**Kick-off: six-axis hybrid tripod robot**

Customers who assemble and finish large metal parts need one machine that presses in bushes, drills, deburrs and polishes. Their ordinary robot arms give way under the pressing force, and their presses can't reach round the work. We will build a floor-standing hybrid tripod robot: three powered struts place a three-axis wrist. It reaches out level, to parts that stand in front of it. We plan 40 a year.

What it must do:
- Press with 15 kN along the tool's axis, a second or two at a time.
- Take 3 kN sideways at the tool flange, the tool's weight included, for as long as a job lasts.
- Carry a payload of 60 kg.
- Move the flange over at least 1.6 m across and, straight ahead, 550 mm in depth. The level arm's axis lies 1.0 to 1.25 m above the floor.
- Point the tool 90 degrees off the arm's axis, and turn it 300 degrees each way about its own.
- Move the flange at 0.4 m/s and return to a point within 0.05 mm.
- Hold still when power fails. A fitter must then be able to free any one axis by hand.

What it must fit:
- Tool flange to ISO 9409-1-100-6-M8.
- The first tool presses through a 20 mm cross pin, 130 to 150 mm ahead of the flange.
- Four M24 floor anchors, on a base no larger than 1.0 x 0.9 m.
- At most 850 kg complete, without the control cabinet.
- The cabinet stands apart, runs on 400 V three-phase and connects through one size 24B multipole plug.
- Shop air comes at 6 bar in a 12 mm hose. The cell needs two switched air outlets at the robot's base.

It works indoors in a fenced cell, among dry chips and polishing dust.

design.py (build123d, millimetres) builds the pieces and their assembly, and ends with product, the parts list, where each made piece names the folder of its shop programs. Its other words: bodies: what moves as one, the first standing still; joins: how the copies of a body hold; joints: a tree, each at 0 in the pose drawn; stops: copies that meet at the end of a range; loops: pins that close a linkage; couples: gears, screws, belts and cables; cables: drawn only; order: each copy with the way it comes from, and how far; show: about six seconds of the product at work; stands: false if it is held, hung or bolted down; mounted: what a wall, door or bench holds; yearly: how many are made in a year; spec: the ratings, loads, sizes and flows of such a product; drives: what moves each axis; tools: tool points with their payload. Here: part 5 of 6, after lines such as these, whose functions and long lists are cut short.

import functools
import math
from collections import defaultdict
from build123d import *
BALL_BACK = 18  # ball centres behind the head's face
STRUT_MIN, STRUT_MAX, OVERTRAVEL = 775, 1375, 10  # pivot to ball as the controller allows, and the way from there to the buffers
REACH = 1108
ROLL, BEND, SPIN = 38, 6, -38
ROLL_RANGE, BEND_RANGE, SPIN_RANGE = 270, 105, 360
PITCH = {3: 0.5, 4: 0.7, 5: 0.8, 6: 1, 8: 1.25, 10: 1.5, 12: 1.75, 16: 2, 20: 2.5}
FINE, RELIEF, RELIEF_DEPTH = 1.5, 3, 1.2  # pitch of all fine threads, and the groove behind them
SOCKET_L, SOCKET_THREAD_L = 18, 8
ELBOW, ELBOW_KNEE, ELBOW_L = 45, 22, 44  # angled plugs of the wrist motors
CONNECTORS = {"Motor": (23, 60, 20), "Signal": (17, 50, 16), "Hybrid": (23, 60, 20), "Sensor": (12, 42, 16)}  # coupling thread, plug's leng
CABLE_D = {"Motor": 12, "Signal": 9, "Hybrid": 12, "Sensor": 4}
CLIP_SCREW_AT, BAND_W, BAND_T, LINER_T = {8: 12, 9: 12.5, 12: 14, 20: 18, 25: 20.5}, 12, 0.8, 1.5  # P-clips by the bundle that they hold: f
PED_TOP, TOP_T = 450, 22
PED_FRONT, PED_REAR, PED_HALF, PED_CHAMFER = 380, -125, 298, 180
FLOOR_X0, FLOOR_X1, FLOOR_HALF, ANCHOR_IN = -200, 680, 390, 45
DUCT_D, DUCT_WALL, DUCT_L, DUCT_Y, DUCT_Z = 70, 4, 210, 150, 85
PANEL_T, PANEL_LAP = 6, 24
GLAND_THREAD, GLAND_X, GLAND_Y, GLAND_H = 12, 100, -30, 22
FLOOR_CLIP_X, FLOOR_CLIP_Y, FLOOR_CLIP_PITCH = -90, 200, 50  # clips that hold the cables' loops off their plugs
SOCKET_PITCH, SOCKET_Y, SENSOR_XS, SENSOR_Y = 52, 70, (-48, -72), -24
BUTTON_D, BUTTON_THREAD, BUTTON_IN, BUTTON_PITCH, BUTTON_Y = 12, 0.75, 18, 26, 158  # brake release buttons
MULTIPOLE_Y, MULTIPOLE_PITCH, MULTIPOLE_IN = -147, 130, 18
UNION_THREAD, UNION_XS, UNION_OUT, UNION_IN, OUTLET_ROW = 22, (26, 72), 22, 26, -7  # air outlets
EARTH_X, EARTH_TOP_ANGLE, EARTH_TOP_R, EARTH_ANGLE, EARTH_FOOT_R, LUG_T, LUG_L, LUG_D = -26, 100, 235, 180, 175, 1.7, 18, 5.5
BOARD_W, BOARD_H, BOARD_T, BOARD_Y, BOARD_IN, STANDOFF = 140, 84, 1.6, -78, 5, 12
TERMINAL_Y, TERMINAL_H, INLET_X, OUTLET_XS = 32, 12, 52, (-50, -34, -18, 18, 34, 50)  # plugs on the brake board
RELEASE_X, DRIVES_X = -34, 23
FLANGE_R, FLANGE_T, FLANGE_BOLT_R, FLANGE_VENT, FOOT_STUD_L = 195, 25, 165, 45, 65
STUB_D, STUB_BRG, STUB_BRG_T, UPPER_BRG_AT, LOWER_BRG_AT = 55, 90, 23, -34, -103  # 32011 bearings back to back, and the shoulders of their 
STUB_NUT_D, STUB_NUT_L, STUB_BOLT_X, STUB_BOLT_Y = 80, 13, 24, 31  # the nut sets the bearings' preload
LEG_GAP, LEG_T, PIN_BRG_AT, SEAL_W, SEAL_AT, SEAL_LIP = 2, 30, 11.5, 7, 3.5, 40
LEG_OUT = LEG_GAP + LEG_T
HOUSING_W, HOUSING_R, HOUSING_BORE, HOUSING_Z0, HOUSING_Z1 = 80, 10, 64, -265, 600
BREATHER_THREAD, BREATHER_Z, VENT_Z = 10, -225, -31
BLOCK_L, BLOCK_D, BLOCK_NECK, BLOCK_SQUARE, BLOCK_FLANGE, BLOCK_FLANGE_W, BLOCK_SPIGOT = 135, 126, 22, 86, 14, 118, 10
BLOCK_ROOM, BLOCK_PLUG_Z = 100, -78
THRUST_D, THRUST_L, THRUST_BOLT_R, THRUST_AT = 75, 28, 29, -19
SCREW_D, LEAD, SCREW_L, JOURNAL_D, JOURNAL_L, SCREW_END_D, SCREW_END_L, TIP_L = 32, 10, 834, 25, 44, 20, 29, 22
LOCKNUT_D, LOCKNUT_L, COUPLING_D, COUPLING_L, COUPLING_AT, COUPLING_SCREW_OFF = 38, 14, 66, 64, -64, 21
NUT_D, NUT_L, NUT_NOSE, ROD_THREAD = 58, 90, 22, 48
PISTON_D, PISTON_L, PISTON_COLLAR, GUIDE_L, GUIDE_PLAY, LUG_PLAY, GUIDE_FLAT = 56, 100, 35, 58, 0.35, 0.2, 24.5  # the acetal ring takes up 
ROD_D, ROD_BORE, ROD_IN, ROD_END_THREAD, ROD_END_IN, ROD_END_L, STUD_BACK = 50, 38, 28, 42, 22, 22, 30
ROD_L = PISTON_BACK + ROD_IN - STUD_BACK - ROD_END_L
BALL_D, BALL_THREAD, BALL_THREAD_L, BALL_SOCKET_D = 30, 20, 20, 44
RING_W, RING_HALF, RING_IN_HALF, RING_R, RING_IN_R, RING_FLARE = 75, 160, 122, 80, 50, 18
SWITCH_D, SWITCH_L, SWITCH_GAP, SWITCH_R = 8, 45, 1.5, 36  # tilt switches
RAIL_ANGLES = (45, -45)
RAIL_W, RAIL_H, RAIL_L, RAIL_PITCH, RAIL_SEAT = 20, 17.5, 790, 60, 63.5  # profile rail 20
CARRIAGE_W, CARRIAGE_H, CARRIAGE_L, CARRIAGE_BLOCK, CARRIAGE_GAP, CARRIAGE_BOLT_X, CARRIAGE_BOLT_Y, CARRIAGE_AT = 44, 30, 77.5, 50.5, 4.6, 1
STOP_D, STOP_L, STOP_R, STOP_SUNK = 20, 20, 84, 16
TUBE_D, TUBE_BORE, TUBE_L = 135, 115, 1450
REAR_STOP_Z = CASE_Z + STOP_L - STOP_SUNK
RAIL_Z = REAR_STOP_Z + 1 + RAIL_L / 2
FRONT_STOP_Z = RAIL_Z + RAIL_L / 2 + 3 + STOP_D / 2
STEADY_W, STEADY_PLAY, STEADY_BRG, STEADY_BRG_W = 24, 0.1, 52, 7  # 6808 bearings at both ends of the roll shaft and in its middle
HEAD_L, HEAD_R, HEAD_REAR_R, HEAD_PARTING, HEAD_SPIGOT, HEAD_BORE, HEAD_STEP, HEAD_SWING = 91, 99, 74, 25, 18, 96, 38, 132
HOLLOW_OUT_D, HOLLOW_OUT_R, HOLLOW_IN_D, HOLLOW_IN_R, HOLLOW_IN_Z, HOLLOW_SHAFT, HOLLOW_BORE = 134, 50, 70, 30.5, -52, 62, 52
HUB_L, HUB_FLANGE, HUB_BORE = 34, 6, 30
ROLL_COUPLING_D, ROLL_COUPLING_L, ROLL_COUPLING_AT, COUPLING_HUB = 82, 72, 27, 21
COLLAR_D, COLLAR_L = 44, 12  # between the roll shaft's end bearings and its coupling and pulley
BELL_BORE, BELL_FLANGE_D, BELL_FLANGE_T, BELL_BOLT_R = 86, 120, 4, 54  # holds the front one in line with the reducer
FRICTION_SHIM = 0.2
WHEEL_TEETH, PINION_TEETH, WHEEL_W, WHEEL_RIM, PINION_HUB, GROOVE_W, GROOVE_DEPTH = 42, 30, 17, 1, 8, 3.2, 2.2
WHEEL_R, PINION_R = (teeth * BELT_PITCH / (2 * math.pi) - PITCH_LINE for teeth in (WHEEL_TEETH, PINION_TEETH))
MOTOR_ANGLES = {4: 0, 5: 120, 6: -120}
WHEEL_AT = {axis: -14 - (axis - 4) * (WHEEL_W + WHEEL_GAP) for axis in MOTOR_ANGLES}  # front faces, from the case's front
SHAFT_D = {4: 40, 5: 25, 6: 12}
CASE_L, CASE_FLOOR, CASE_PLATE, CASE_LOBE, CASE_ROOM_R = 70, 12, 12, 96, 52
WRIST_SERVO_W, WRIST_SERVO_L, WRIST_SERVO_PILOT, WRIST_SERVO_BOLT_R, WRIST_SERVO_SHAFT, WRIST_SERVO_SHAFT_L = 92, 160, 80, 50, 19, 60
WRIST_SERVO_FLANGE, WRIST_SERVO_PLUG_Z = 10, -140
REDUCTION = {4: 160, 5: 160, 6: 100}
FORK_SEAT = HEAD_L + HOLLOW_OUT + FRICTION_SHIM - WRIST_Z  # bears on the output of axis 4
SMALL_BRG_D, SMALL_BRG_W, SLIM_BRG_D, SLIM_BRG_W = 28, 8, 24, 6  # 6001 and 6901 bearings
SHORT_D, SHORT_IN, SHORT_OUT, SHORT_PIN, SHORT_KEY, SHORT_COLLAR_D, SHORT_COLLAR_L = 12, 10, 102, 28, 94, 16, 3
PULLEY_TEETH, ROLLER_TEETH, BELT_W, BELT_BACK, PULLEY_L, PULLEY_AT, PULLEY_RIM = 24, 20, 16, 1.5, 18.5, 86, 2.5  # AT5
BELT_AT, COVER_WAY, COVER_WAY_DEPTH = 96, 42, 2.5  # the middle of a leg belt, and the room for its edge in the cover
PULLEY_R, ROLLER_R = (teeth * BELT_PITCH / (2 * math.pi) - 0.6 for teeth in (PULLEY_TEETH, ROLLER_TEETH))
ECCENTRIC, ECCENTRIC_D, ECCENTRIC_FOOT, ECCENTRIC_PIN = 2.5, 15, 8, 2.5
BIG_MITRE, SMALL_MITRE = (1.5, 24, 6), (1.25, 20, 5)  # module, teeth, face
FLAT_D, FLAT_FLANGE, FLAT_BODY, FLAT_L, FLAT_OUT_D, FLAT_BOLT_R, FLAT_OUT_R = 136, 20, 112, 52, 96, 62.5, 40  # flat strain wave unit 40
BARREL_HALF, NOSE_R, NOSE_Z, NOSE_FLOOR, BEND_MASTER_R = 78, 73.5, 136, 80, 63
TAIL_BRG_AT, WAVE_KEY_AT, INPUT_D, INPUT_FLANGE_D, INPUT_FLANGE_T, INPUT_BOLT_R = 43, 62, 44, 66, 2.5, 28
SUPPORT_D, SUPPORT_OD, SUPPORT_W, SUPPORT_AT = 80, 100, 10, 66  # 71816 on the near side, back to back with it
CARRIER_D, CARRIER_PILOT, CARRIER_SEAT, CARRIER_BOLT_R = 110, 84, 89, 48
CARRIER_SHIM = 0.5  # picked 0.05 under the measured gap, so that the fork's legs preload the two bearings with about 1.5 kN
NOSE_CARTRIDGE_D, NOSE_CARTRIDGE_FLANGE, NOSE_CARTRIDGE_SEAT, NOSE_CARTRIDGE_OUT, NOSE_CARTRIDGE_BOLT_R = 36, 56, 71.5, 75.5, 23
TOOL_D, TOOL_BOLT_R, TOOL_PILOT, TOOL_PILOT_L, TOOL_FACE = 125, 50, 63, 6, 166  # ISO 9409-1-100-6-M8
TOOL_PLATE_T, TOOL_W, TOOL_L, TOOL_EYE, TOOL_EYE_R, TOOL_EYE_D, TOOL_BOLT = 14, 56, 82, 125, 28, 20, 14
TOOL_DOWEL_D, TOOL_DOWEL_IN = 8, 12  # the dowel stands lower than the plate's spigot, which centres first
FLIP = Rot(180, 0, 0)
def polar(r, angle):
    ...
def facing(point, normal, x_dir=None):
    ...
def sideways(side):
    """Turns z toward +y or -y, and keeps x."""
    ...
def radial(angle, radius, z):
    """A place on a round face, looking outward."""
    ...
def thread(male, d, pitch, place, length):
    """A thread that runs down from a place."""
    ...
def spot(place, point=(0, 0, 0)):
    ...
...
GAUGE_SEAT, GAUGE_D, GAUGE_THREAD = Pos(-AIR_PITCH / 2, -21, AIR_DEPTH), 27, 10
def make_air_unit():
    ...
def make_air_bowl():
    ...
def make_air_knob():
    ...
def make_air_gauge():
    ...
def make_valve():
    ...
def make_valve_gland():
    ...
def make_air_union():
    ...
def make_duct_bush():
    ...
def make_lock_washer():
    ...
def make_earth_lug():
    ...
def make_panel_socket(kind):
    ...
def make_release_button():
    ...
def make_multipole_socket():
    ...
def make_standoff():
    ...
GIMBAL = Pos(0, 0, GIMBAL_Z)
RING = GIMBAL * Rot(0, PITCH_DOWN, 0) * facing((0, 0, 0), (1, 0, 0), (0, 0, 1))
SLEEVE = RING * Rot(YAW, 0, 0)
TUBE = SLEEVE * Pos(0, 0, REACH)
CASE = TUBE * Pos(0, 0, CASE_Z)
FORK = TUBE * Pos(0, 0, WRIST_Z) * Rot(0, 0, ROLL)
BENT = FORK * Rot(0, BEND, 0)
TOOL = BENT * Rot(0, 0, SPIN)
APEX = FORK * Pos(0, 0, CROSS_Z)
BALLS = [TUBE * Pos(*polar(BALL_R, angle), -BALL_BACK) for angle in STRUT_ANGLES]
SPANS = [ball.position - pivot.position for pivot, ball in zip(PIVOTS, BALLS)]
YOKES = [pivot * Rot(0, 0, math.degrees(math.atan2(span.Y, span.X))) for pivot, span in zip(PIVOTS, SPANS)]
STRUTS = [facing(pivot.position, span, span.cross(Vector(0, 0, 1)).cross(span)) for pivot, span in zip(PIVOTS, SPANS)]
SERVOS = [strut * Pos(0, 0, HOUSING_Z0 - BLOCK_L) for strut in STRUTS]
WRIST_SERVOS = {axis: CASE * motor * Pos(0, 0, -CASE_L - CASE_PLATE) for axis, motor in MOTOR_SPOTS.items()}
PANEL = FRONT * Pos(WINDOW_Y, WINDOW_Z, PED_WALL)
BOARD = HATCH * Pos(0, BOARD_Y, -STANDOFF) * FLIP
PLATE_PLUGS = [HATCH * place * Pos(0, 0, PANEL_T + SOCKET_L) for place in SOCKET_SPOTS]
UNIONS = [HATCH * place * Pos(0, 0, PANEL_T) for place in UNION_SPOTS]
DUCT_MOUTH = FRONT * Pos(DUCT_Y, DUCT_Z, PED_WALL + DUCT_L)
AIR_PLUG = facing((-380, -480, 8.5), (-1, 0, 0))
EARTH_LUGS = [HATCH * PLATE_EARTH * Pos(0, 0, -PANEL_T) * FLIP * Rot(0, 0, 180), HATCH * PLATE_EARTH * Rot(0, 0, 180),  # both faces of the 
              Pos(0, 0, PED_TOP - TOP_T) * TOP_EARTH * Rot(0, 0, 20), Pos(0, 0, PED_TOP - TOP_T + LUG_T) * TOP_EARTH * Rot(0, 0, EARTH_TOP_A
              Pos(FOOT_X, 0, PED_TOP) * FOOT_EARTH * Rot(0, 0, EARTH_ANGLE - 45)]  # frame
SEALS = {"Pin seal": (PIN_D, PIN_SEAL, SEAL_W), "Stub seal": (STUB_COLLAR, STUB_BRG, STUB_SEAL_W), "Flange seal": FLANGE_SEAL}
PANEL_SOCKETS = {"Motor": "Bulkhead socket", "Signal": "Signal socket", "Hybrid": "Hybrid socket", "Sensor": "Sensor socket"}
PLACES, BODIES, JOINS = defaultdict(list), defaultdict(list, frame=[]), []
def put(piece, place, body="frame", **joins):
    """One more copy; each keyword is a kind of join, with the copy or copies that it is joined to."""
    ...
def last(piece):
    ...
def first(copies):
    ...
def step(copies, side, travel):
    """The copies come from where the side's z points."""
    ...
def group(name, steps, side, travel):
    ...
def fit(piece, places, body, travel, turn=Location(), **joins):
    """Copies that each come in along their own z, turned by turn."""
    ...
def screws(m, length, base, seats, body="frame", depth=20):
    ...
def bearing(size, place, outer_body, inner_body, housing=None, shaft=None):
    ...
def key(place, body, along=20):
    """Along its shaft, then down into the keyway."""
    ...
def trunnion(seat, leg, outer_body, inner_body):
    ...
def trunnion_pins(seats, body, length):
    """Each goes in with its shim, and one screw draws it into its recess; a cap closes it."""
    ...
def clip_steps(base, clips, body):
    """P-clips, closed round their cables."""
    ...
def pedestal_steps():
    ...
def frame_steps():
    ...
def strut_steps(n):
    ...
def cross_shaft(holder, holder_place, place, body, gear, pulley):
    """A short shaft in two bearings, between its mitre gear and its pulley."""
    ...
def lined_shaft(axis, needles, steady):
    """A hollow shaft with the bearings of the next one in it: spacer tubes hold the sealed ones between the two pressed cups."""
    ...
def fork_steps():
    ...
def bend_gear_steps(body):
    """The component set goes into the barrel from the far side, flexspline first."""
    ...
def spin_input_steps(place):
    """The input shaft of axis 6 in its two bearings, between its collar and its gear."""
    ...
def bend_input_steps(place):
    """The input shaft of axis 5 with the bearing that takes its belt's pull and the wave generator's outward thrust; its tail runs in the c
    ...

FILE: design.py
def bend_steps():
    body, near, far = put("Bend body", BENT, "bend"), FORK * NEAR_LEG, FORK * FAR_LEG
    floor, nose, driven = BENT * Pos(0, 0, NOSE_FLOOR), BENT * Pos(0, 0, NOSE_Z), BENT * Rot(0, 0, 90 + 180 / SMALL_MITRE[1])
    spin_unit = [put("Flat reducer housing", floor, "bend"), put("Flat reducer output", TOOL * Pos(0, 0, NOSE_FLOOR) * OUTPUT_CLOCKED, "flange"), put("Flat reducer input", driven * Pos(0, 0, NOSE_FLOOR), "input 6")]
    ring = first(put("Black ring", nose, "bend", press=body)) + fit("Flange seal", nose * Pos(0, 0, 8) * FLIP, "bend", 25, press=last("Black ring"))
    steps = (first(body) + bend_gear_steps(body) + step(bearing("71816", near * Pos(0, 0, SUPPORT_AT), "bend", "fork", body, "Carrier-1"), near, 20)
             + group("spin input", spin_input_steps(driven), BENT, 140) + screws(4, 12, BENT * Pos(0, 0, NOSE_CARTRIDGE_OUT - NOSE_CARTRIDGE_SEAT), NOSE_CARTRIDGE_BOLTS, "bend", 70)
             + step(spin_unit, BENT, 70) + screws(6, 30, floor * Pos(0, 0, FLAT_FLANGE), FLAT_THROUGH, "bend", 40)
             + group("black ring", ring, BENT, 20) + fit("Tool flange", TOOL, "flange", 40) + screws(8, 30, TOOL, TOOL_FLANGE_SEATS, "flange"))
    steps = (group("bend body", steps, FORK, 170) + group("bend input", bend_input_steps(far), far, 70) + screws(4, 8, far * Pos(0, 0, INPUT_FLANGE_T), INPUT_BOLTS, "fork")
             + screws(6, 45, far, SPLINE_SEATS, "fork") + fit("Carrier shim", near * Pos(0, 0, CARRIER_SEAT - CARRIER_SHIM), "fork", 25)
             + group("carrier", cross_shaft("Carrier", near, BENT * facing((0, 0, 0), (0, 1, 0), (0, 0, 1)), "idler 6", "Small mitre gear", "Plain pulley"), near, 110)
             + screws(6, 16, near, CARRIER_SEATS, "fork"))
    for axis, leg in ((5, FAR_LEG), (6, NEAR_LEG)):
        roller, cover = FORK * ROLLERS[axis], FORK * leg * sideways(-1)
        eccentric, idler = put("Belt eccentric", roller, "fork"), put("Belt idler", roller, f"roller {axis}")
        wheel_set = (first(idler) + step(bearing("6901", roller * Pos(0, 0, ECCENTRIC_FOOT), f"roller {axis}", "fork", idler, eccentric), roller * FLIP, 20)
                     + fit("Idler circlip", roller * Pos(0, 0, ECCENTRIC_FOOT - IDLER_CLIP_T), f"roller {axis}", 15, FLIP, snap=idler))
        tensioner = first(eccentric) + group(f"belt idler {axis}", wheel_set, roller, 20)
        steps += (fit("Leg belt", FORK * leg * Pos(0, 0, BELT_AT), "fork", 25) + group(f"belt roller {axis}", tensioner, roller, 30) + screws(4, 20, roller, [ECCENTRIC_SEAT], "fork")
                  + fit("Wrist cover", cover, "fork", 30, sideways(1)) + screws(6, 30, cover, WRIST_COVER_SEATS, "fork"))
    return steps

def gimbal_steps():
    steps, back = [], TUBE * FLIP
    for k, angle in enumerate(RAIL_ANGLES):
        rail = TUBE * radial(angle, RAIL_SEAT, RAIL_Z)
        steps += fit("Rail", rail, "tube", 30) + screws(5, 16, rail, RAIL_SEATS, "tube") + fit("Rubber stop", TUBE * radial(angle, RAIL_SEAT, FRONT_STOP_Z), "tube", 20)
        for carriage in CARRIAGES[2 * k:2 * k + 2]:
            steps += step(put("Carriage", SLEEVE * carriage, "sleeve"), back, 450)
    steps += fit("Sleeve", SLEEVE, "sleeve", 450, FLIP)
    for carriage in CARRIAGES:  # the slots' flanks place the sleeve; each shim slides in from its end of it
        steps += step(put("Carriage shim", SLEEVE * carriage * Pos(0, 0, CARRIAGE_H), "sleeve"), SLEEVE if carriage.position.Z > 0 else back, 60)
    steps += screws(5, 12, SLEEVE, CARRIAGE_SEATS, "sleeve")
    ring = first(put("Gimbal ring", RING, "ring")) + fit("Tilt buffer", [RING * place for place in RING_CUSHIONS], "ring", 20, glue=last("Gimbal ring"))
    for seat in SLEEVE_PINS:
        ring += trunnion(RING * seat, last("Gimbal ring"), "ring", "sleeve")
    steps += group("gimbal ring", ring, RING * FLIP, 480) + trunnion_pins([RING * seat for seat in SLEEVE_PINS], "sleeve", 40)
    for n, seat in enumerate(PILLOWS, 1):  # their shims are picked for the distance between the shelves' dowels
        block = first(put("Pillow block", seat)) + trunnion(seat, last("Pillow block"), "frame", "ring")
        steps += group(f"pillow block {n}", block, seat, 40) + trunnion_pins([seat], "ring", 40)
    return steps + fit("Tilt switch", SWITCHES[0], "frame", 45) + fit("Tilt switch", SWITCHES[1], "ring", 45)


def wrist_drive_steps():
    back, plate = TUBE * FLIP, CASE * Pos(0, 0, -CASE_L)
    steps = fit("Shaft collar", CASE * Pos(0, 0, WHEEL_AT[4]), "shaft 4", 80, FLIP)
    for axis, name in WRIST_AXES.items():  # the case goes on over the pulleys
        pulley, body = CASE * Pos(0, 0, WHEEL_AT[axis]), f"shaft {axis}"
        if axis == 6:
            steps += fit("Spin circlip", TUBE * Pos(0, 0, SPIN_CLIP_Z), body, 40, FLIP, snap="Spin shaft-1")
        steps += (key(TUBE * WHEEL_KEYS[axis], body, -20) + fit(name + " pulley", pulley, body, 80, FLIP)
                  + fit("Set screw M4x6", pulley * WHEEL_SCREW * Pos(0, 0, SHAFT_D[axis] / 2 + 6 - WHEEL_R), body, 40))
    case = first(put("Drive case", CASE, "tube")) + fit("Rubber stop", [CASE * place for place in REAR_STOPS], "tube", 30)
    steps += group("drive case", case, back, 100) + screws(6, 16, CASE, CASE_SEATS, "tube", 80)
    for axis, angle in MOTOR_ANGLES.items():
        steps += fit("Drive belt", CASE * Pos(0, 0, WHEEL_AT[axis] - (WHEEL_W + WHEEL_RIM) / 2) * Rot(0, 0, angle), "tube", 80, FLIP)
    lid = first(put("Motor plate", plate, "tube")) + step(bearing("6001", plate * Pos(0, 0, -SMALL_BRG_W), "tube", "shaft 6", last("Motor plate")), plate, 20)
    steps += group("motor plate", lid, back, 30) + screws(6, 25, plate * Pos(0, 0, -CASE_PLATE), CASE_BOLTS, "tube")
    for jack in MOTOR_JACKS:
        steps += fit("Belt eccentric", plate * jack, "tube", 20) + screws(4, 25, plate * jack, [ECCENTRIC_SEAT], "tube")
    for axis, servo in WRIST_SERVOS.items():
        body, pinion = f"motor {axis}", CASE * MOTOR_SPOTS[axis] * Pos(0, 0, WHEEL_AT[axis])
        motor = first(put("Wrist motor " + part, servo, body if part == "rotor" else "tube") for part in ("case", "stator", "rotor", "brake", "encoder"))
        motor += fit("Motor pulley", pinion, body, 70) + fit("Set screw M4x6", pinion * PINION_SCREW, body, 30)
        flange = servo * Pos(0, 0, -WRIST_SERVO_FLANGE)
        steps += (group(f"wrist motor {axis}", motor, back, 80) + fit("Motor washer", [flange * bolt for bolt in WRIST_SERVO_BOLTS], "tube", WRIST_SERVO_L)
                  + screws(5, 20, flange * Pos(0, 0, -1), WRIST_SERVO_BOLTS, "tube", WRIST_SERVO_L))
    return steps + fit("Window plug", [CASE * window for window in CASE_WINDOWS], "tube", 20, press="Drive case-1")


def tube_steps():
    tube, back, seat = put("Centre tube", TUBE, "tube"), TUBE * FLIP, TUBE * Pos(0, 0, HEAD_L)
    unit = [put("Hollow reducer housing", seat, "tube"), put("Hollow reducer output", seat * Rot(0, 0, ROLL), "fork"), put("Hollow reducer input", seat, "shaft 4")]
    hub, steady, bell = TUBE * Pos(0, 0, HEAD_L + HOLLOW_IN_Z), TUBE * Pos(0, 0, STEADY_Z), put("Shaft bell", TUBE, "tube")
    rear, middle, front = (bearing("6808", TUBE * Pos(0, 0, z), "tube", "shaft 4", housing, "Roll shaft-1") for z, housing in zip(ROLL_BEARINGS, (None, None, bell)))
    shaft = (lined_shaft(4, "TA2520", "6705") + step(middle, back, 800) + group("shaft bell", first(bell) + step(front, TUBE, 120), TUBE, 60)
             + fit("Shaft collar", TUBE * Pos(0, 0, COUPLING_REAR - COLLAR_L), "shaft 4", 120))
    roll = (first(unit) + fit("Shaft hub", hub, "shaft 4", 20, FLIP) + screws(4, 12, hub * Pos(0, 0, -HUB_FLANGE), HUB_BOLTS, "shaft 4")
            + fit("Roll coupling", TUBE * Pos(0, 0, ROLL_COUPLING_AT) * Rot(0, 0, COUPLING_TURN), "shaft 4", 40, FLIP, clamp=["Shaft hub-1", "Roll shaft-1"]))
    steps = (first(tube) + fit("Shaft steady", steady, "tube", 800)
             + fit("Set screw M6x6", [TUBE * radial(angle, (TUBE_BORE - STEADY_PLAY) / 2 + 6, STEADY_Z) for angle in RAIL_ANGLES], "tube", 20)
             + fit("Head", TUBE, "tube", 40, weld=tube) + fit("Tube ring", TUBE * Pos(0, 0, -TUBE_L), "tube", 40, FLIP, weld=tube) + gimbal_steps()
             + group("roll shaft", shaft, TUBE, 1650) + screws(4, 12, TUBE * Pos(0, 0, BELL_FLANGE_T), BELL_BOLTS, "tube", 60) + step(rear, back, 50)
             + group("roll unit", roll, TUBE, 150) + fit("Bright ring", seat, "tube", 40) + screws(6, 35, seat, BRIGHT_SEATS, "tube")
             + fit("Hole plug", TUBE * TUBE_PLUG, "tube", 20, press=tube) + fit("Friction shim", FORK * Pos(0, 0, FORK_SEAT - FRICTION_SHIM), "fork", 20)
             + group("fork", fork_steps(), TUBE, 1700) + screws(8, 20, FORK, FORK_SEATS, "fork", 220) + bend_steps() + wrist_drive_steps())
    for n, (ball, strut) in enumerate(zip(BALLS, STRUTS), 1):
        socket, rod = strut * Pos(0, 0, SPANS[n - 1].length), f"rod {n}"
        steps += step([put("Ball stud", ball, "tube"), put("Ball socket", socket, rod), put("Ball boot", socket, rod)], back, 30)
    return group("centre tube", steps, GIMBAL, 500) + [screw for seat in PILLOWS for screw in screws(12, 40, seat, PILLOW_SEATS, depth=60)]


def tool_steps():
    face = TOOL * Pos(0, 0, TOOL_FACE)
    tool = first(put("Tool plate", face, "flange")) + fit("Press tool", face * Pos(0, 0, TOOL_PLATE_T) * Rot(90, 0, 0), "flange", 20, sideways(1))
    tool += screws(8, 25, face, TOOL_SEATS, "flange")
    return (fit("Dowel 8x16", face * TOOL_DOWEL * Pos(0, 0, -TOOL_DOWEL_IN), "flange", 20, press="Tool flange-1") + group("tool", tool, TOOL, 30)
            + screws(8, 16, face, TOOL_PLATE_SEATS, "flange"))


def plug_steps():
    steps = step([put(kind + " plug", place) for place, kind in zip(PLATE_PLUGS, SOCKET_KINDS)], HATCH, 20)
    for n, plugs in enumerate(STRUT_PLUGS, 1):
        steps += step([put(kind + " plug", place, f"strut {n}") for kind, place in zip(SERVO_SOCKETS, plugs)], plugs[0], 20)
        steps += clip_steps(STRUTS[n - 1] * Pos(0, 0, HOUSING_Z0), BLOCK_CLIPS.values(), f"strut {n}")
    steps += clip_steps(STRUTS[0], [LEAD_CLIP], "strut 1") + clip_steps(Location(), FLOOR_CLIPS.values(), "frame")
    return steps + fit("Elbow plug", WRIST_PLUGS, "tube", 12) + fit("Air plug", AIR_PLUG, "frame", 20)


WRIST_AXES = {4: "Roll", 5: "Bend", 6: "Spin"}
PILLOWS = [GIMBAL * facing((0, side * RING_HALF, 0), (0, side, 0), (-side, 0, 0)) for side in (1, -1)]
SWITCHES = [PILLOWS[0] * SWITCH_AT, RING * YAW_SWITCH]
STRUT_PLUGS = [[servo * socket * Pos(0, 0, SOCKET_L) for socket in SERVO_SOCKETS.values()] for servo in SERVOS]
WRIST_PLUGS = [servo * WRIST_SOCKET * Pos(0, 0, SOCKET_L) for servo in WRIST_SERVOS.values()]
ORDER = pedestal_steps() + frame_steps() + tube_steps() + strut_steps(3) + strut_steps(1) + strut_steps(2) + tool_steps() + plug_steps()

# ================================================================ pieces
YELLOW, BLUE = "#e3c60a paint", "#0b4a9e paint"
MADE = {
    "mild steel S235": {"Floor plate": BLUE, "Pedestal shell": BLUE, "Pedestal front": BLUE, "Pedestal top": "#6e5c48 paint", "Gusset": BLUE, "Duct": BLUE,
                        "Valve panel": "#25361f paint", "Connector plate": BLUE},
    "structural steel S355": dict.fromkeys(("Foot flange", "Seat pad", "Shelf", "Shelf rib", "Centre tube", "Tube ring", "Pillow block"), YELLOW),
    "steel DC01": {"Carrier shim": "steel", "Carriage shim": "steel"},
    "ductile iron": dict.fromkeys(("Yoke", "Gimbal ring", "Sleeve", "Wrist fork", "Bend body"), YELLOW),
    "cast steel": {"Frame": YELLOW, "Head": YELLOW},
    "aluminium A356": {"Motor cover": YELLOW, "Wrist cover": YELLOW},
    "aluminium 6063-T6": {"Strut housing": YELLOW},
    "aluminium 6061-T6": {**dict.fromkeys(("Nose cap", "Bearing block", "Drive case", "Motor plate"), YELLOW),
                          **dict.fromkeys(("Bright ring", "Shaft steady", "Shaft bell", "Roll spacer", "Bend spacer"), "aluminium")},
    "alloy steel 42CrMo4": {"Stub": YELLOW, "Trunnion pin": YELLOW, "Wrist shaft": "steel", "Reducer shaft": "steel", "Nose shaft": "steel", "Tool flange": "bright steel", "Press tool": "#3c3a38 paint"},
    "steel C45": {"Stub seat": YELLOW, "Trunnion plate": YELLOW, "Rod": "chrome", **dict.fromkeys(("Rod end", "Black ring", "Tool plate"), "blackened steel"),
                  **dict.fromkeys(("Piston", "Roll shaft", "Spin shaft", "Shaft hub", "Shaft collar", "Cartridge", "Carrier", "Bearing cup", "Belt eccentric", "Nose cartridge",
                                   "Input flange", "Spline plate", "Spline ring", "Clamp ring", "Mitre sleeve"), "steel")},
    "hardened shaft steel": {"Bend shaft": "ground steel"},
    "aluminium 7075-T6": dict.fromkeys(("Roll pulley", "Bend pulley", "Spin pulley"), "aluminium"),
    "acetal (POM)": {"Guide ring": "white plastic", "Tip bush": "white plastic"},
    "rubber NBR": dict.fromkeys(("Front buffer", "Rear buffer", "Tilt buffer"), "black rubber"),
    "FR4": {"Brake board": "green plastic"},
}
PIECES = {name: {"folder": name.lower().replace(" ", "_"), "material": material, "finish": finish} for material, finishes in MADE.items() for name, finish in finishes.items()}


def at(z):
    return Pos(0, 0, z)


def tapped_in(places, m, length):
    return [thread(False, m, PITCH[m], place, length) for place in places]


for name, threads in {
    "Pedestal top": tapped_in([FOOT_ON_TOP * bolt for bolt in FLANGE_BOLTS], 16, TOP_T),
    "Connector plate": ([thread(False, CONNECTORS[kind][2], FINE, place * at(PANEL_T), PANEL_T) for place, kind in zip(SOCKET_SPOTS, SOCKET_KINDS)]
                        + [thread(False, UNION_THREAD, FINE, place * at(PANEL_T), PANEL_T) for place in UNION_SPOTS] + [thread(False, BUTTON_D, BUTTON_THREAD, place, PANEL_T) for place in BUTTONS]),
    "Wrist fork": [thread(False, BREATHER_THREAD, 1, FORK_VENT, 8)],
    "Stub": [thread(True, STUB_D, FINE, at(STUB_NUT_AT + 2 - RELIEF), STUB_NUT_AT + 2 - RELIEF - STUB_END)],
    "Pillow block": [thread(False, SWITCH_D, 1, SWITCH_AT, LEG_T)],
    "Gimbal ring": [thread(False, SWITCH_D, 1, YAW_SWITCH, LEG_T)],
    "Rod": [thread(True, ROD_THREAD, FINE, at(ROD_IN - RELIEF), ROD_IN - RELIEF), thread(False, ROD_END_THREAD, FINE, at(ROD_L), ROD_END_IN + 2)],
    "Piston": [thread(False, ROD_THREAD, FINE, at(0), ROD_IN), thread(False, ROD_THREAD, FINE, at(-PISTON_L) * FLIP, NUT_NOSE + 2)],
    "Rod end": [thread(True, ROD_END_THREAD, FINE, at(-RELIEF), ROD_END_IN - RELIEF), thread(False, BALL_THREAD, FINE, at(ROD_END_L), ROD_END_L + ROD_END_IN)],
}.items():
    PIECES[name]["threads"] = threads


def buy(name, bought, material, finish, grams, threads=None, **more):
    PIECES[name] = {"bought": bought, "material": material, "finish": finish, "grams": grams, **({"threads": threads} if threads else {}), **more}


for name in PLACES:
    for start, standard in (("Screw", "ISO4762"), ("Set screw", "ISO4026"), ("Dowel", "ISO2338")):
        if name.startswith(start + " "):
            PIECES[name] = {"bought": name.replace(start, standard), "finish": "steel" if start == "Dowel" else "blackened steel"}
PIECES["Countersunk screw M6x30"] = {"bought": "ISO10642 M6x30", "finish": "blackened steel"}
PIECES["Foot stud"] = {"bought": f"ROD M16x{FOOT_STUD_L}", "finish": "blackened steel"}
PIECES["Earth nut"] = {"bought": "ISO4032 M6", "finish": "zinc steel"}
PIECES["Motor washer"] = {"bought": "ISO7089 M5", "finish": "zinc steel"}
PIECES["Valve gland"] = {"bought": f"GLAND M{GLAND_THREAD}", "finish": "black plastic"}
PIECES["Foot nut"] = {"bought": "ISO4032 M16", "finish": "blackened steel"}
for ring in ("outer", "inner"):
    PIECES[f"Bearing 6805 {ring}"] = {"bought": "BEARING 6805"}
for size, bought, grams in (("6001", "deep groove ball bearing 6001, 12 x 28 x 8, radial, 5.1 kN, sealed, C3", (15, 7)), ("6901", "deep groove ball bearing 6901, 12 x 24 x 6, radial, 2.9 kN, sealed, C3", (7, 4)),
                            ("6701", "thin section bearing 12 x 18 x 4, radial, 0.9 kN, sealed", (1.8, 1.3)), ("6705", "thin section bearing 25 x 32 x 4, radial, 1.1 kN, sealed", (4, 3)),
                            ("6808", "thin section bearing 40 x 52 x 7, radial, 3.4 kN, sealed on both sides, greased for life, C3", (19, 13)),
                            ("71816", "angular contact ball bearing 71816, 80 x 100 x 10, 15 degrees, P5, 14.6 kN, sealed", (85, 65)),
                            ("71822", "angular contact ball bearing 71822, 110 x 140 x 16, 15 degrees, P5, 31.9 kN, sealed", (290, 210)),
                            ("32006", "taper roller bearing 32006, 30 x 55 x 17", (56, 114)), ("32011", "taper roller bearing 32011, 55 x 90 x 23", (180, 380)),
                            ("TA1212", "needle roller bearing TA 1212 Z, 12 x 19 x 12, heavy drawn cup", (5, 6)), ("TA2520", "needle roller bearing TA 2520 Z, 25 x 33 x 20, heavy drawn cup", (17, 20))):
    for ring, mass in zip(("outer", "inner"), grams):
        buy(f"Bearing {size} {ring}", bought, "bearing steel 100Cr6", "ground steel", mass)
for (name, size), grams in zip(SEALS.items(), (16, 55, 70)):
    buy(name, "rotary shaft seal {} x {} x {}, type A, nbr".format(*size), "rubber", "black rubber", grams)

STRUT_MOTOR = "brushless servo motor 400 V 6.3 kW, 20 N m, 32 N m peak, 3000 rpm, with 24 V holding brake of 32 N m, multi-turn absolute encoder and PTC thermal protector"
WRIST_MOTOR = "brushless servo motor 400 V 1.9 kW, 4 N m, 7 N m peak, 4500 rpm, long keyed shaft, with 24 V holding brake of 4.5 N m, multi-turn absolute encoder and PTC thermal protector"
BALL_SCREW = f"ball screw and screw-in nut {SCREW_D} x {LEAD}, thread {SCREW_L} long, 47.1 kN"
THRUST_BEARING = "flanged double-row angular contact thrust ball bearing 25 x 75 x 28, 60 degrees, sealed"
BALL_JOINT = "preloaded axial ball joint, ball 30, M20x1.5, with boot"
PROFILE_RAIL = f"profile rail and carriage 20, standard, {RAIL_L} long, 17.8 kN"
HOLLOW_UNIT = "hollow-shaft strain wave reducer, size 45, 160:1, 630 N m continuous, 882 peak, output bearing 1127 N m in tilt"
BEND_SET = "high-torque strain wave reducer, cup type component set, size 40, 160:1, 586 N m continuous, 841 peak, keyed input 12 on an Oldham coupling"
FLAT_UNIT = "flat strain wave reducer, size 40, 100:1, 185 N m, keyed input 12"
AIR_SET = "air service unit G1/2, filter, regulator with gauge, and oiler, 10 bar"
INSERTS = {"Motor": "M23 power, 6 poles, 630 V 30 A", "Signal": "M17 signal, 12 poles, 60 V", "Hybrid": "M23 hybrid, 4 power and 4 signal poles, 630 V 30 A", "Sensor": "M12 A-coded, 4 poles, 60 V"}


def coupling_thread(male, kind, place):
    return thread(male, CONNECTORS[kind][0], 1, place, SOCKET_THREAD_L)


buy("Strut motor case", STRUT_MOTOR, "aluminium", YELLOW, 2900, [coupling_thread(True, kind, socket * at(SOCKET_L)) for kind, socket in SERVO_SOCKETS.items()])
buy("Strut motor stator", STRUT_MOTOR, "electrical steel and copper", "copper", 5200)
buy("Strut motor rotor", STRUT_MOTOR, "steel", "steel", 3300)
buy("Strut motor brake", STRUT_MOTOR, "steel", "zinc steel", 1600)
buy("Strut motor encoder", STRUT_MOTOR, "aluminium", "aluminium", 400, tapped_in(ENCODER_THREADS, 5, 10))
buy("Wrist motor case", WRIST_MOTOR, "aluminium", YELLOW, 1500, [coupling_thread(True, "Hybrid", WRIST_SOCKET * at(SOCKET_L))])
buy("Wrist motor stator", WRIST_MOTOR, "electrical steel and copper", "copper", 1850)
buy("Wrist motor rotor", WRIST_MOTOR, "steel", "steel", 1150)
buy("Wrist motor brake", WRIST_MOTOR, "steel", "zinc steel", 700)
buy("Wrist motor encoder", WRIST_MOTOR, "steel", "steel", 200)
for kind, grams in (("Motor", 110), ("Signal", 55), ("Hybrid", 110), ("Sensor", 25)):
    buy(kind + " plug", "keyed circular cable plug " + INSERTS[kind], "zinc", "#2a2a2a paint", grams, [coupling_thread(False, kind, at(0))])
    buy(PANEL_SOCKETS[kind], "keyed circular panel socket " + INSERTS[kind], "zinc", "nickel", round(0.45 * grams),
        [coupling_thread(True, kind, at(SOCKET_L)), thread(True, CONNECTORS[kind][2], FINE, at(0), 8)])
buy("Elbow plug", "keyed circular cable plug, angled, " + INSERTS["Hybrid"], "zinc", "#2a2a2a paint", 120, [coupling_thread(False, "Hybrid", at(0))])
buy("Cabinet socket", "modular multipole panel socket, size 24B, 830 V, with 40 A power modules, signal modules and earth contact", "aluminium", "grey paint", 380)
buy("Release button", "momentary push button, 12 mm, flush, 24 V 2 A", "stainless steel", "steel", 8, [thread(True, BUTTON_D, BUTTON_THREAD, at(0), 12)])
buy("Tilt switch", "inductive proximity switch M8x1, flush, 2 mm, 24 V 0.2 W, with locknut and lead", "stainless steel", "steel", 16, [thread(True, SWITCH_D, 1, at(0), LEG_OUT - SWITCH_GAP)])
buy("Ball screw", BALL_SCREW, "bearing steel", "bright steel", 5300, [thread(True, JOURNAL_D, FINE, at(-THRUST_L + 2), JOURNAL_L - THRUST_L + 2)])
buy("Ball nut", BALL_SCREW, "bearing steel", "grey steel", 1350, [thread(True, ROD_THREAD, FINE, at(NUT_NOSE), NUT_NOSE)])
buy("Thrust bearing outer", THRUST_BEARING, "bearing steel 100Cr6", "ground steel", 560)
buy("Thrust bearing inner", THRUST_BEARING, "bearing steel 100Cr6", "ground steel", 160)
buy("Locknut", "precision locknut M25x1.5", "steel", "blackened steel", 60, [thread(False, JOURNAL_D, FINE, at(0), LOCKNUT_L)])
buy("Stub nut", "slotted round nut M55x1.5, DIN 1804", "steel", "blackened steel", 250, [thread(False, STUB_D, FINE, at(0), STUB_NUT_L)])
buy("Coupling", f"bellows coupling with clamp hubs, {COUPLING_D} x {COUPLING_L}, bores 20 and 24, 60 N m", "aluminium and stainless steel", "aluminium", 400)
buy("Roll coupling", f"bellows coupling with clamp hubs, {ROLL_COUPLING_D} x {ROLL_COUPLING_L}, bores 40 and 40, 150 N m", "aluminium and stainless steel", "aluminium", 650)
buy("Circlip", "retaining ring for a 20 mm shaft", "spring steel", "blackened steel", 1.3)
buy("Spin circlip", "shaft circlip DIN 471 12 x 1, groove 11.5 x 1.1", "spring steel", "blackened steel", 0.5)
buy("Idler circlip", "bore circlip DIN 472 24 x 1.2, groove 25.2 x 1.3", "spring steel", "blackened steel", 1.4)
buy("Master plug", "push-in plug for a 5 mm hole, flat head 9", "rubber", "black rubber", 0.3)
for size, grams in zip(CLIP_SCREW_AT, (5.8, 6.2, 7.2, 9.8, 11.5)):
    buy(f"P-clip {size}", f"rubber-lined pipe clip DIN 3016-1, {size} x {BAND_W}, for M5", "zinc steel", "black rubber", grams)
buy("Rod bush", "wrapped composite bush 50 x 55 x 40", "mild steel strip with sintered bronze and PTFE lining", "tin-plated steel", 124)
buy("Wiper", "metal-cased rod wiper 50 x 66 x 11, nbr", "rubber", "black rubber", 30)
buy("Grease nipple", "cone grease nipple M6", "zinc steel", "blackened steel", 3, [thread(True, 6, 1, at(0), 5.5)])
buy("Breather", "sintered bronze breather M10x1", "brass", "brass", 7, [thread(True, BREATHER_THREAD, 1, at(0), 6)])
buy("Hole plug", "ribbed push-in plug for a 20 mm hole, flat head 24", "rubber", "black rubber", 2)
buy("Window plug", "ribbed push-in plug for a 32 mm hole, flat head 36", "rubber", "black rubber", 4)
buy("Pin cap", "press-in cover cap for a 20 mm counterbore", "LDPE", "#e3c60a plastic", 0.7)
buy("Duct bush", "push-in edge bush for a 62 mm hole, flange 70", "rubber", "black rubber", 16)
buy("Pin shim", "shim ring 30 x 42 x 1, steel, DIN 988", "steel strip, cold rolled", "steel", 5.3)
buy("Friction shim", "diamond-coated friction shim for a size 45 strain wave output, 64 x 133 x 0.2", "steel strip, cold rolled", "grey steel", 16)
buy("Mitre pin", "slotted spring pin ISO 8752 3 x 18, heavy duty, 6.32 kN", "spring steel", "oiled spring steel", 0.7)
buy("Guide pin", "slotted spring pin ISO 8752 6 x 14, heavy duty, 26.04 kN", "spring steel", "oiled spring steel", 1.9)
buy("Earth lug", "bare ring terminal 6 mm2, M6", "copper, tinned", "tin", 2.1)
buy("Lock washer", "spring lock washer M6, DIN 7980, square section, 6.1 x 9.9 x 1.6", "zinc steel", "zinc steel", 0.5)
buy("Ball stud", BALL_JOINT, "alloy steel", "steel", 180, [thread(True, BALL_THREAD, FINE, at(BALL_BACK + BALL_THREAD_L), BALL_THREAD_L)])
buy("Ball socket", BALL_JOINT, "alloy steel", "blackened steel", 450, [thread(True, BALL_THREAD, FINE, at(-STUD_BACK), BALL_THREAD_L)])
buy("Ball boot", BALL_JOINT, "rubber", "black rubber", 40)
buy("Rail", PROFILE_RAIL, "bearing steel", "ground steel", 1750)
buy("Carriage", PROFILE_RAIL, "bearing steel", "ground steel", 300, tapped_in(CARRIAGE_THREADS, 5, 6))
buy("Rubber stop", "rubber stop buffer 20 x 20, one stud M6 x 8", "rubber", "black rubber", 12, [thread(True, 6, 1, at(0), 8)])
buy("Hollow reducer housing", HOLLOW_UNIT, "alloy steel", "bright steel", 7000)
buy("Hollow reducer output", HOLLOW_UNIT, "bearing steel", "bright steel", 2200, tapped_in(HOLLOW_OUT_THREADS, 8, 12))
buy("Hollow reducer input", HOLLOW_UNIT, "alloy steel", "bright steel", 900, tapped_in(HOLLOW_IN_THREADS, 4, 8))
buy("Circular spline", BEND_SET, "ductile iron", "grey steel", 760)
buy("Flexspline", BEND_SET, "alloy steel", "bright steel", 200)
buy("Wave generator", BEND_SET, "bearing steel", "bright steel", 740)
buy("Flat reducer housing", FLAT_UNIT, "alloy steel", "grey steel", 2700)
buy("Flat reducer output", FLAT_UNIT, "bearing steel", "bright steel", 1150, tapped_in(FLAT_OUTPUT_THREADS, 8, 13))
buy("Flat reducer input", FLAT_UNIT, "alloy steel", "bright steel", 200)
buy("Small mitre gear", "hardened mitre gear, module 1.25, 20 teeth, bore 12", "hardened steel", "steel", 30)
buy("Big mitre gear", "hardened mitre gear, module 1.5, 24 teeth, bore 12", "hardened steel", "steel", 58)
buy("Hollow mitre gear", "hardened mitre gear, module 1.5, 24 teeth, hub 28 with a flat, bore 19", "hardened steel", "steel", 60)
buy("Motor pulley", "timing pulley HTD 5M, 30 teeth, 15 mm belt, one flange, bore 19, keyway", "aluminium 6061", "aluminium", 80, tapped_in([PINION_SCREW], 4, 5.7))
buy("Drive belt", "timing belt HTD 5M, 15 wide, endless, 350 long", "rubber", "black rubber", 20, flexible=True)
for name, flanges in (("Flanged pulley", "one flange"), ("Plain pulley", "no flange")):
    buy(name, f"timing pulley AT5, {PULLEY_TEETH} teeth, {BELT_W} mm belt, {flanges}, bore 12, keyway", "steel C45", "steel", 132, tapped_in([PULLEY_SCREW * at(PULLEY_R - 1 - SHORT_D)], 4, PULLEY_R - 1 - SHORT_D / 2))
buy("Belt idler", f"toothed idler AT5, {ROLLER_TEETH} teeth, {BELT_W} mm belt, one flange, bore 24 with shoulder and circlip groove", "steel C45", "steel", 48)
buy("Leg belt", "timing belt AT5, high-capacity, 16 wide, endless, 340 long, 68 teeth", "rubber", "black rubber", 18, flexible=True)
buy("Key", "parallel key DIN6885 A 4 x 4 x 10, steel C45", "steel C45", "bright steel", 1.2)
buy("Standoff", "brass board spacer M3 x 12 with stud", "brass", "brass", 2.5, [thread(True, 3, 0.5, at(0), 6)] + tapped_in([at(STANDOFF)], 3, 7))
buy("Air unit", AIR_SET, "zinc", "#d9662a paint", 1900, [thread(False, BOWL_THREAD, FINE, seat, 12) for seat in (*BOWL_SEATS, KNOB_SEAT)] + [thread(False, GAUGE_THREAD, 1, GAUGE_SEAT, 9)])
for name in ("Air bowl", "Air knob"):
    buy(name, AIR_SET, "PC", "black plastic", 90, [thread(True, BOWL_THREAD, FINE, at(0), 10)])
buy("Air gauge", AIR_SET, "brass", "black plastic", 25, [thread(True, GAUGE_THREAD, 1, at(0), 7)])
buy("Air plug", "quick coupling plug, bore 7.2, for 12 mm tube, 10 bar", "brass", "brass", 35)
buy("Air union", "push-in bulkhead union M22x1.5, 12 mm tube, 10 bar", "brass", "nickel", 70, [thread(True, UNION_THREAD, FINE, at(0), 18)])
buy("Valve", "5/2 solenoid valve G3/8, 24 V 4 W, 10 bar", "aluminium", "#1c1c1c paint", 550)

# ================================================================ axes
JOINTS, COUPLES, LOOPS, STOPS, DRIVES = [], [], [], [], []
X, Y = (1, 0, 0), (0, 1, 0)


def joint(name, on, moves, place, axis=(0, 0, 1), kind="hinge", **more):
    JOINTS.append({"name": name, "type": kind, "on": on, "moves": moves, "at": spot(place), "axis": way(place, axis), **more})


def couple(follows, drive, between, **more):
    COUPLES.append({"follows": follows, "drive": drive, "between": between, **more})


def either_way(half, posed):
    return [-half - posed, half - posed]

TUBE_TRAVEL = [FRONT_STOP_Z - STOP_D / 2 + REACH - CARRIAGE_AT - CARRIAGE_L / 2, -REACH - CARRIAGE_AT - CARRIAGE_L / 2 - REAR_STOP_Z]
# The controller holds each strut 10 short of its buffers, and the tube within 35 degrees of straight ahead. At 36 the stop circuit cuts the drives: by the struts' encoders in any direction,
# and by the tilt switches in pitch and yaw. From 0.5 m/s at the tool the brakes stop the tube within 2 degrees; in pitch and yaw, rubber blocks meet it before metal does. The ranges are listed one by one
joint("gimbal pitch", "frame", "ring", RING, Y)
joint("gimbal yaw", "ring", "sleeve", RING, X)
joint("tube slide", "sleeve", "tube", SLEEVE, kind="slide", range=[-TUBE_TRAVEL[0], TUBE_TRAVEL[1]])
STOPS += [{"joint": "tube slide", "at": -TUBE_TRAVEL[0], "between": ["Carriage-1", "Rubber stop-1"]}, {"joint": "tube slide", "at": TUBE_TRAVEL[1], "between": ["Carriage-2", "Rubber stop-3"]}]
for n, (yoke, strut, ball, span) in enumerate(zip(YOKES, STRUTS, BALLS, SPANS), 1):
    made_as = (3, 1, 2).index(n) + 1
    stroke = [round(end - span.length, 2) for end in (STRUT_MIN - OVERTRAVEL, STRUT_MAX + OVERTRAVEL)]
    joint(f"swivel {n}", "frame", f"yoke {n}", yoke)
    joint(f"tilt {n}", f"yoke {n}", f"strut {n}", strut, Y)
    joint(f"axis {n}", f"strut {n}", f"rod {n}", strut, kind="slide", range=stroke)
    joint(f"screw {n}", f"strut {n}", f"screw {n}", strut)
    LOOPS.append({"between": [f"rod {n}", "tube"], "type": "ball", "at": spot(ball), "axis": way(strut)})
    couple(f"screw {n}", f"axis {n}", [f"Ball screw-{made_as}", f"Ball nut-{made_as}"], ratio=-360 / LEAD, unit=True)
    STOPS += [{"joint": f"axis {n}", "at": stroke[0], "between": [f"Ball nut-{made_as}", f"Rear buffer-{made_as}"]},
              {"joint": f"axis {n}", "at": stroke[1], "between": [f"Piston-{made_as}", f"Front buffer-{made_as}"]}]
    DRIVES.append({"joint": f"axis {n}", "by": [f"Strut motor stator-{made_as}", f"Strut motor rotor-{made_as}"], "rated": 11300, "peak": 18100, "speed": 500, "brake": True})

joint("axis 4", "tube", "fork", FORK, range=either_way(ROLL_RANGE, ROLL))
joint("axis 5", "fork", "bend", FORK, Y, range=either_way(BEND_RANGE, BEND))
joint("axis 6", "bend", "flange", BENT, range=either_way(SPIN_RANGE, SPIN))
for axis, servo in WRIST_SERVOS.items():
    joint(f"shaft {axis}", "tube" if axis == 4 else "fork", f"shaft {axis}", TUBE)
    joint(f"motor {axis}", "tube", f"motor {axis}", servo)
    couple(f"motor {axis}", f"shaft {axis}", [f"Motor pulley-{axis - 3}", WRIST_AXES[axis] + " pulley-1"], belt=f"Drive belt-{axis - 3}")
for name, place in (("input 5", FORK), ("cross 5", APEX), ("idler 6", FORK), ("cross 6", APEX)):
    joint(name, "bend" if name == "idler 6" else "fork", name, place, Y)
joint("input 6", "bend", "input 6", BENT)
for axis, roller in ROLLERS.items():
    joint(f"roller {axis}", "fork", f"roller {axis}", FORK * roller)
couple("shaft 4", "axis 4", ["Hollow reducer input-1", "Hollow reducer output-1"], ratio=-REDUCTION[4], unit=True)
couple("input 5", "axis 5", ["Wave generator-1", "Flexspline-1"], ratio=-REDUCTION[5], unit=True)
couple("cross 5", "input 5", ["Flanged pulley-1", "Plain pulley-1"], belt="Leg belt-1")
couple("roller 5", "input 5", ["Belt idler-1", "Plain pulley-1"], belt="Leg belt-1")
couple("shaft 5", "cross 5", ["Hollow mitre gear-1", "Big mitre gear-1"], ratio=-1)
couple("input 6", "axis 6", ["Flat reducer input-1", "Flat reducer output-1"], ratio=-REDUCTION[6], unit=True)
couple("idler 6", "input 6", ["Small mitre gear-4", "Small mitre gear-3"], ratio=-1)
couple("cross 6", "idler 6", ["Flanged pulley-2", "Plain pulley-2"], belt="Leg belt-2")
couple("roller 6", "idler 6", ["Belt idler-2", "Plain pulley-2"], belt="Leg belt-2")
couple("shaft 6", "cross 6", ["Small mitre gear-1", "Small mitre gear-2"], ratio=1)
# The side force at the flange asks 498 N m of axis 4 or 5 and 15.5 kN of a strut at most, and is lowered for a long tool. The press force asks 8.9 kN of a strut along the tube,
# and 14.6 kN with the tool 6 degrees off it; beyond that the controller lowers it
for axis, rated, peak, speed, more in ((4, 530, 882, 120, {}), (5, 530, 841, 120, {"with": "axis 4"}), (6, 185, 398, 190, {"with": "axis 5"})):  # motor 6 turns with axis 4 too
    DRIVES.append({"joint": f"axis {axis}", "by": [f"Wrist motor stator-{axis - 3}", f"Wrist motor rotor-{axis - 3}"], "rated": rated, "peak": peak, "speed": speed, "brake": True, **more})

# ================================================================ cables
# Supply: the controller, in a cabinet of its own on 400 V three-phase, 32 A, reaches the robot through the cabinet socket.
#   Motor rails: six drives on a 560 V link; struts 13 A rated and 21 A peak on 2.5 mm2 cores, wrist 4 A and 7 A on 1.5 mm2; 30 A plugs.
#   24 V, 10 A rail: cabinet socket, brake board (5 A fuse), six brakes of 1 A (struts) and 0.5 A (wrist). It stays on when the drives are cut.
#   Each drive switches its own brake, once it holds torque; a button on the connector plate lifts one brake while it is held. A 36 V suppressor across each coil lets the brake fall in at once.
# Axes 1 to 3: a power cable (three phases, earth, brake) on M23 plugs to the drive and the brake board; a signal cable (encoder, thermistor) on M17 plugs to the drive's feedback input.
# Axes 4 to 6: one hybrid cable each, of eight cores: three phases, earth, brake, and the encoder's pair, which also carries the thermistor's reading.
#   The four kinds of plug don't mate with each other, and a drive starts only on the encoder whose serial number it was set up with.
#   The encoders count turns by gears, without a battery; each axis is mastered with a pin through its holes.
# Tilt switches, 24 V: one for the gimbal's pitch and one for its yaw, each on an M12 plug to an input of the stop circuit.
# The stop buttons are on the cabinet and its pendant: two contactors cut the drives and their brake outputs, and the brakes fall in.
#   The robot has no guard of its own: it works inside a fence, whose gate is in the same circuit.
# Earth: 6 mm2 from the cabinet socket to a screw of its own on the connector plate, the pedestal and the frame; each motor's earth core earths the link that it is bolted to.
# Air: 6 bar from the shop's line through the service unit to the valve, whose 24 V coil the cabinet switches; its two lines go in by the duct to two outlets on the connector plate.
CABLES = []


def cable(d, start, points, end, finish="black rubber"):
    """From one plug's face to another's, in a smooth curve through (body, point); through a place, it runs along that place's z."""
    route = [start, *points, (end[0], end[1] * FLIP)]
    spots = [where.position if isinstance(where, Location) else where for _, where in route]
    ways = [way(where) if isinstance(where, Location) else [round(v, 4) for v in (spots[k + 1] - spots[k - 1]).normalized()] for k, (_, where) in enumerate(route)]
    CABLES.append({"d": d, "finish": finish, "through": [[body, [round(v, 2) for v in point], direction] for (body, _), point, direction in zip(route, spots, ways)]})


def hanging(*points, shift=(0, 0, 0), body="frame"):
    return [(body, Vector(point) + Vector(shift)) for point in points]


def clipped(body, base, clip, heading, off=(0, 0)):
    """Straight through a P-clip, along its +y or -y."""
    size, place = clip
    middle = base * place * Pos(off[0], 0, size / 2 + LINER_T + BAND_T + 0.1 + off[1]) * sideways(heading)
    return [(body, middle * at(z)) for z in (-BAND_W, BAND_W)]


def to_socket(start, points, socket):
    """On from a free loop: under its kind's clip on the floor plate, and up the pedestal's far side."""
    kind = SOCKET_KINDS[socket]
    k, d, plug = SOCKET_KINDS[:socket].count(kind), CABLE_D[kind], PLATE_PLUGS[socket] * at(CONNECTORS[kind][1])
    off = polar(7.4, 150 - 120 * k) if kind == "Sensor" else polar(d / math.sqrt(3), 90 + 120 * k)
    held = clipped("frame", Location(), FLOOR_CLIPS["Signal" if kind == "Sensor" else kind], -1, off)
    lane = held[0][1].position
    rising = hanging((20, PED_HALF + 15 + (lane.Y - FLOOR_CLIP_Y) * 0.6, lane.Z + 15), (plug.position.X - 85, PED_HALF + 150, plug.position.Z - 120), (plug.position.X - 30, plug.position.Y + 60, plug.position.Z - 20))
    cable(d, start, points + hanging((FLOOR_X0 - 20, lane.Y, lane.Z - 4)) + held + rising, ("frame", plug))


def strut_cable(n, points, socket):
    """The power or the signal cable, as the socket's kind says: a clip on the bearing block holds it just beyond its plug."""
    kind, body = SOCKET_KINDS[socket], f"strut {n}"
    plug, block = STRUT_PLUGS[n - 1][list(SERVO_SOCKETS).index(kind)], STRUTS[n - 1] * at(HOUSING_Z0)
    held = clipped(body, block, BLOCK_CLIPS[kind], -1 if kind == "Motor" else 1)
    falling = block * facing((-BLOCK_D, BLOCK_CLIPS[kind][1].position.Y, BLOCK_PLUG_Z + 18), (-1, 0, 0))
    to_socket((body, plug * at(CONNECTORS[kind][1])), held + [(body, falling)] + points, socket)


def board_plug(x, y):
    return "frame", BOARD * Pos(x, y, BOARD_T + TERMINAL_H)


# Every motor's cables hang down to the floor and lie there in a bight, which pays out as the motor rises or swings away
strut_cable(1, hanging((-450, -380, 1050), (-522, -360, 780), (-540, -335, 330), (-560, -290, 70), (-600, -210, 12), (-625, -120, 5), (-600, 80, 5), (-400, 240, 5)), 2)
strut_cable(1, hanging((-400, -385, 1050), (-431, -330, 800), (-440, -290, 450), (-400, -240, 130), (-385, -180, 25), (-395, -100, 7), (-480, 60, 7), (-480, 250, 6), (-350, 305, 6)), 5)
for k in range(2):
    strut_cable(2, hanging((-370, 320, 900), (-390, 350, 500), (-420, 400, 110), (-470, 450, 20), (-550, 485, 7), (-660, 460, 7), (-640, 330, 6), (-400, 290, 18), shift=(8 * k, 30 * k, 0)), 1 - k)
    strut_cable(3, hanging((-290, -40, 420), (-270, -30, 250), (-320, -30, 60), (-460, -10, 18), (-560, 110, 18), (-480, 230, 18), (-340, 270, 18), shift=(0, 30 * k, 0)), 4 - k)
for k, plug in enumerate((WRIST_PLUGS[1], WRIST_PLUGS[0], WRIST_PLUGS[2])):
    to_socket(("tube", plug * KNEE * at(ELBOW_L)), hanging((-545, -175, 890), shift=(0, 13 * k, 0), body="tube")
              + hanging((-590, -225, 720), (-735, -240, 480), (-760, -235, 250), (-750, -180, 60), (-700, -60, 30), (-560, 60, 30), (-380, 170, 30), shift=(0, 13 * k, 0)), 8 - k)
for k, (body, switch, lead) in enumerate(zip(("frame", "ring"), SWITCHES, (((-26, 228, 1139), (-66, 210, 1148), (-70, 185, 1220), (-20, 150, 1320)), ((35, 50, 1320), (90, 20, 1370))))):  # their leads arch over the near strut
    to_socket((body, switch * at(SWITCH_GAP - LEG_OUT + SWITCH_L)), hanging(*lead, body=body) + hanging((40, -70, 1370), (-60, -190, 1380), shift=(-5 * k, 0, 0))
              + clipped("strut 1", STRUTS[0], LEAD_CLIP, -1, (2 - 4 * k, 0)) + hanging((-115, -420, 1290), shift=(12 * k, 0, 0), body="strut 1")
              + hanging((-115, -440, 1140), (-105, -410, 950), (-110, -330, 700), (-135, -200, 450), (-175, -110, 200), (-260, 0, 40), (-330, 130, 12), (-290, 235, 20), shift=(12 * k, 0, 0)), 9 + k)
CABINET_PINS = HATCH * Pos(0, MULTIPOLE_Y, PANEL_T - MULTIPOLE_IN) * FLIP
for k, (place, kind) in enumerate(zip(SOCKET_SPOTS, SOCKET_KINDS)):  # the loom behind the connector plate
    middle = spot(HATCH * Pos(place.position.X, (place.position.Y + MULTIPOLE_Y) / 2, -110 + 14 * (k // 3)))
    cable(4 if kind == "Sensor" else 7, ("frame", HATCH * place * at(PANEL_T - 8) * FLIP), hanging(middle), ("frame", CABINET_PINS * Pos(9 * (5 - k), 6)))
cable(5, ("frame", CABINET_PINS * Pos(40, -8)), [], board_plug(INLET_X, TERMINAL_Y))
cable(6, ("frame", CABINET_PINS * Pos(14, -8)), [], board_plug(DRIVES_X, TERMINAL_Y))  # the drives' six brake outputs
for k, (x, socket, button) in enumerate(zip(OUTLET_XS, (6, 1, 4, 7, 5, 8), BUTTONS)):  # the pairs of the brakes and of their buttons
    cable(3, board_plug(x, -TERMINAL_Y), [], ("frame", HATCH * SOCKET_SPOTS[socket] * Pos(0, -5.5, PANEL_T - 8) * FLIP))
    cable(3, board_plug(RELEASE_X + 5 * (k - 2), TERMINAL_Y), hanging(spot(HATCH * Pos(button.position.X, SOCKET_Y, -130))), ("frame", HATCH * button * at(-BUTTON_IN) * FLIP))
AIR_ENDS = [("frame", AIR_UNIT * port * at(FITTING_L)) for port in AIR_PORTS]
VALVE_ENDS = [("frame", PANEL * VALVE_AT * port * at(FITTING_L)) for port in VALVE_PORTS]
OUTLETS = [("frame", union * at(-UNION_IN) * FLIP) for union in UNIONS]
THROUGH_DUCT = [hanging(*(spot(DUCT_MOUTH, (side * 12, 0, z)) for z in (20, -20, -DUCT_L, -DUCT_L - 60))) for side in (-1, 1)]
cable(12, ("frame", AIR_PLUG * FLIP), hanging((-260, -470, 12), (-130, -430, 120), (-30, -360, 290)), AIR_ENDS[1], "white plastic")
cable(12, AIR_ENDS[0], hanging((440, -335, 260), (520, -290, 222), (540, -120, 215), (515, 15, 270)), VALVE_ENDS[1], "white plastic")
cable(12, VALVE_ENDS[2], hanging((505, 25, 390), (450, -50, 455), (435, -150, 430), (440, -200, 260), (480, -150, 150), (630, -20, 95), (690, 70, 85)) + THROUGH_DUCT[0] + hanging((215, 70, 110), (150, 90, 190), (143, 170, 228)), OUTLETS[1], "white plastic")
cable(12, VALVE_ENDS[0], hanging((505, 55, 232), (545, 110, 200), (630, 155, 200), (685, 162, 145)) + THROUGH_DUCT[1] + hanging((245, 115, 110), (195, 120, 185), (189, 190, 228)), OUTLETS[0], "white plastic")
cable(5, ("frame", PANEL * VALVE_AT * facing((COIL_END, 0, VALVE_H / 2), X)),
      hanging(*(spot(PANEL * GLAND_AT, point) for point in ((-12, 22, 50), (0, 0, 45), (0, 0, GLAND_H), (0, 0, -8), (0, 0, -50))), (260, 150, 160), (230, 200, 90)), ("frame", CABINET_PINS * Pos(-14, -8)))
EARTH_ENDS = [("frame", lug * facing((LUG_L, 0, LUG_D / 2), X)) for lug in EARTH_LUGS]
for start, points, end in ((("frame", CABINET_PINS * Pos(-44, -8)), ((265, 235, 130), (290, 270, 215)), EARTH_ENDS[0]),
                           (EARTH_ENDS[1], ((305, 316, 240), (330, 316, 340), (250, 316, 440), (140, 285, 464)), EARTH_ENDS[2]),
                           (EARTH_ENDS[3], ((30, 280, 466), (-40, 240, 470), (-115, 125, 478), (-125, 45, 480)), EARTH_ENDS[4])):
    cable(4.5, start, hanging(*points), end, "green plastic")

if __name__ == "__main__":
    assembly = Compound(children=[
        *[place * make_floor_plate() for place in PLACES["Floor plate"]],  # Floor plate
        *[place * make_pedestal_shell() for place in PLACES["Pedestal shell"]],  # Pedestal shell
        *[place * make_pedestal_front() for place in PLACES["Pedestal front"]],  # Pedestal front
        *[place * make_gusset() for place in PLACES["Gusset"]],  # Gusset
        *[place * make_air_unit() for place in PLACES["Air unit"]],  # Air unit
        *[place * make_air_knob() for place in PLACES["Air knob"]],  # Air knob
        *[place * make_air_gauge() for place in PLACES["Air gauge"]],  # Air gauge
        *[place * make_air_bowl() for place in PLACES["Air bowl"]],  # Air bowl
        *[place * make_connector_plate() for place in PLACES["Connector plate"]],  # Connector plate
        *[place * make_panel_socket("Signal") for place in PLACES["Signal socket"]],  # Signal socket
        *[place * make_panel_socket("Motor") for place in PLACES["Bulkhead socket"]],  # Bulkhead socket
        *[place * make_panel_socket("Hybrid") for place in PLACES["Hybrid socket"]],  # Hybrid socket
        *[place * make_panel_socket("Sensor") for place in PLACES["Sensor socket"]],  # Sensor socket
        *[place * make_release_button() for place in PLACES["Release button"]],  # Release button
        *[place * make_multipole_socket() for place in PLACES["Cabinet socket"]],  # Cabinet socket
        *[place * make_standoff() for place in PLACES["Standoff"]],  # Standoff
        *[place * make_brake_board() for place in PLACES["Brake board"]],  # Brake board
        *[place * make_air_union() for place in PLACES["Air union"]],  # Air union
        *[place * make_earth_lug() for place in PLACES["Earth lug"]],  # Earth lug
        *[place * make_lock_washer() for place in PLACES["Lock washer"]],  # Lock washer
        *[place * make_earth_nut() for place in PLACES["Earth nut"]],  # Earth nut
        *[place * make_pedestal_top() for place in PLACES["Pedestal top"]],  # Pedestal top
        *[place * make_duct() for place in PLACES["Duct"]],  # Duct
        *[place * make_duct_bush() for place in PLACES["Duct bush"]],  # Duct bush
        *[place * make_valve_panel() for place in PLACES["Valve panel"]],  # Valve panel
        *[place * make_valve() for place in PLACES["Valve"]],  # Valve
        *[place * make_valve_gland() for place in PLACES["Valve gland"]],  # Valve gland
        *[place * make_foot_stud() for place in PLACES["Foot stud"]],  # Foot stud
        *[place * make_frame() for place in PLACES["Frame"]],  # Frame
        *[place * make_shelf() for place in PLACES["Shelf"]],  # Shelf
        *[place * make_shelf_rib() for place in PLACES["Shelf rib"]],  # Shelf rib
        *[place * make_foot_flange() for place in PLACES["Foot flange"]],  # Foot flange
        *[place * make_foot_nut() for place in PLACES["Foot nut"]],  # Foot nut
        *[place * make_seat_pad() for place in PLACES["Seat pad"]],  # Seat pad
        *[place * make_stub_seat() for place in PLACES["Stub seat"]],  # Stub seat
        *[place * make_stub() for place in PLACES["Stub"]],  # Stub
        *[place * make_shaft_seal(*SEALS["Stub seal"]) for place in PLACES["Stub seal"]],  # Stub seal
        *[place * make_locknut(STUB_D, STUB_NUT_D, STUB_NUT_L) for place in PLACES["Stub nut"]],  # Stub nut
        *[place * make_yoke() for place in PLACES["Yoke"]],  # Yoke
        *[place * make_shaft_seal(*SEALS["Pin seal"]) for place in PLACES["Pin seal"]],  # Pin seal
        *[place * make_centre_tube() for place in PLACES["Centre tube"]],  # Centre tube
        *[place * make_hollow_housing() for place in PLACES["Hollow reducer housing"]],  # Hollow reducer housing
        *[place * make_hollow_output() for place in PLACES["Hollow reducer output"]],  # Hollow reducer output
        *[place * make_hollow_input() for place in PLACES["Hollow reducer input"]],  # Hollow reducer input
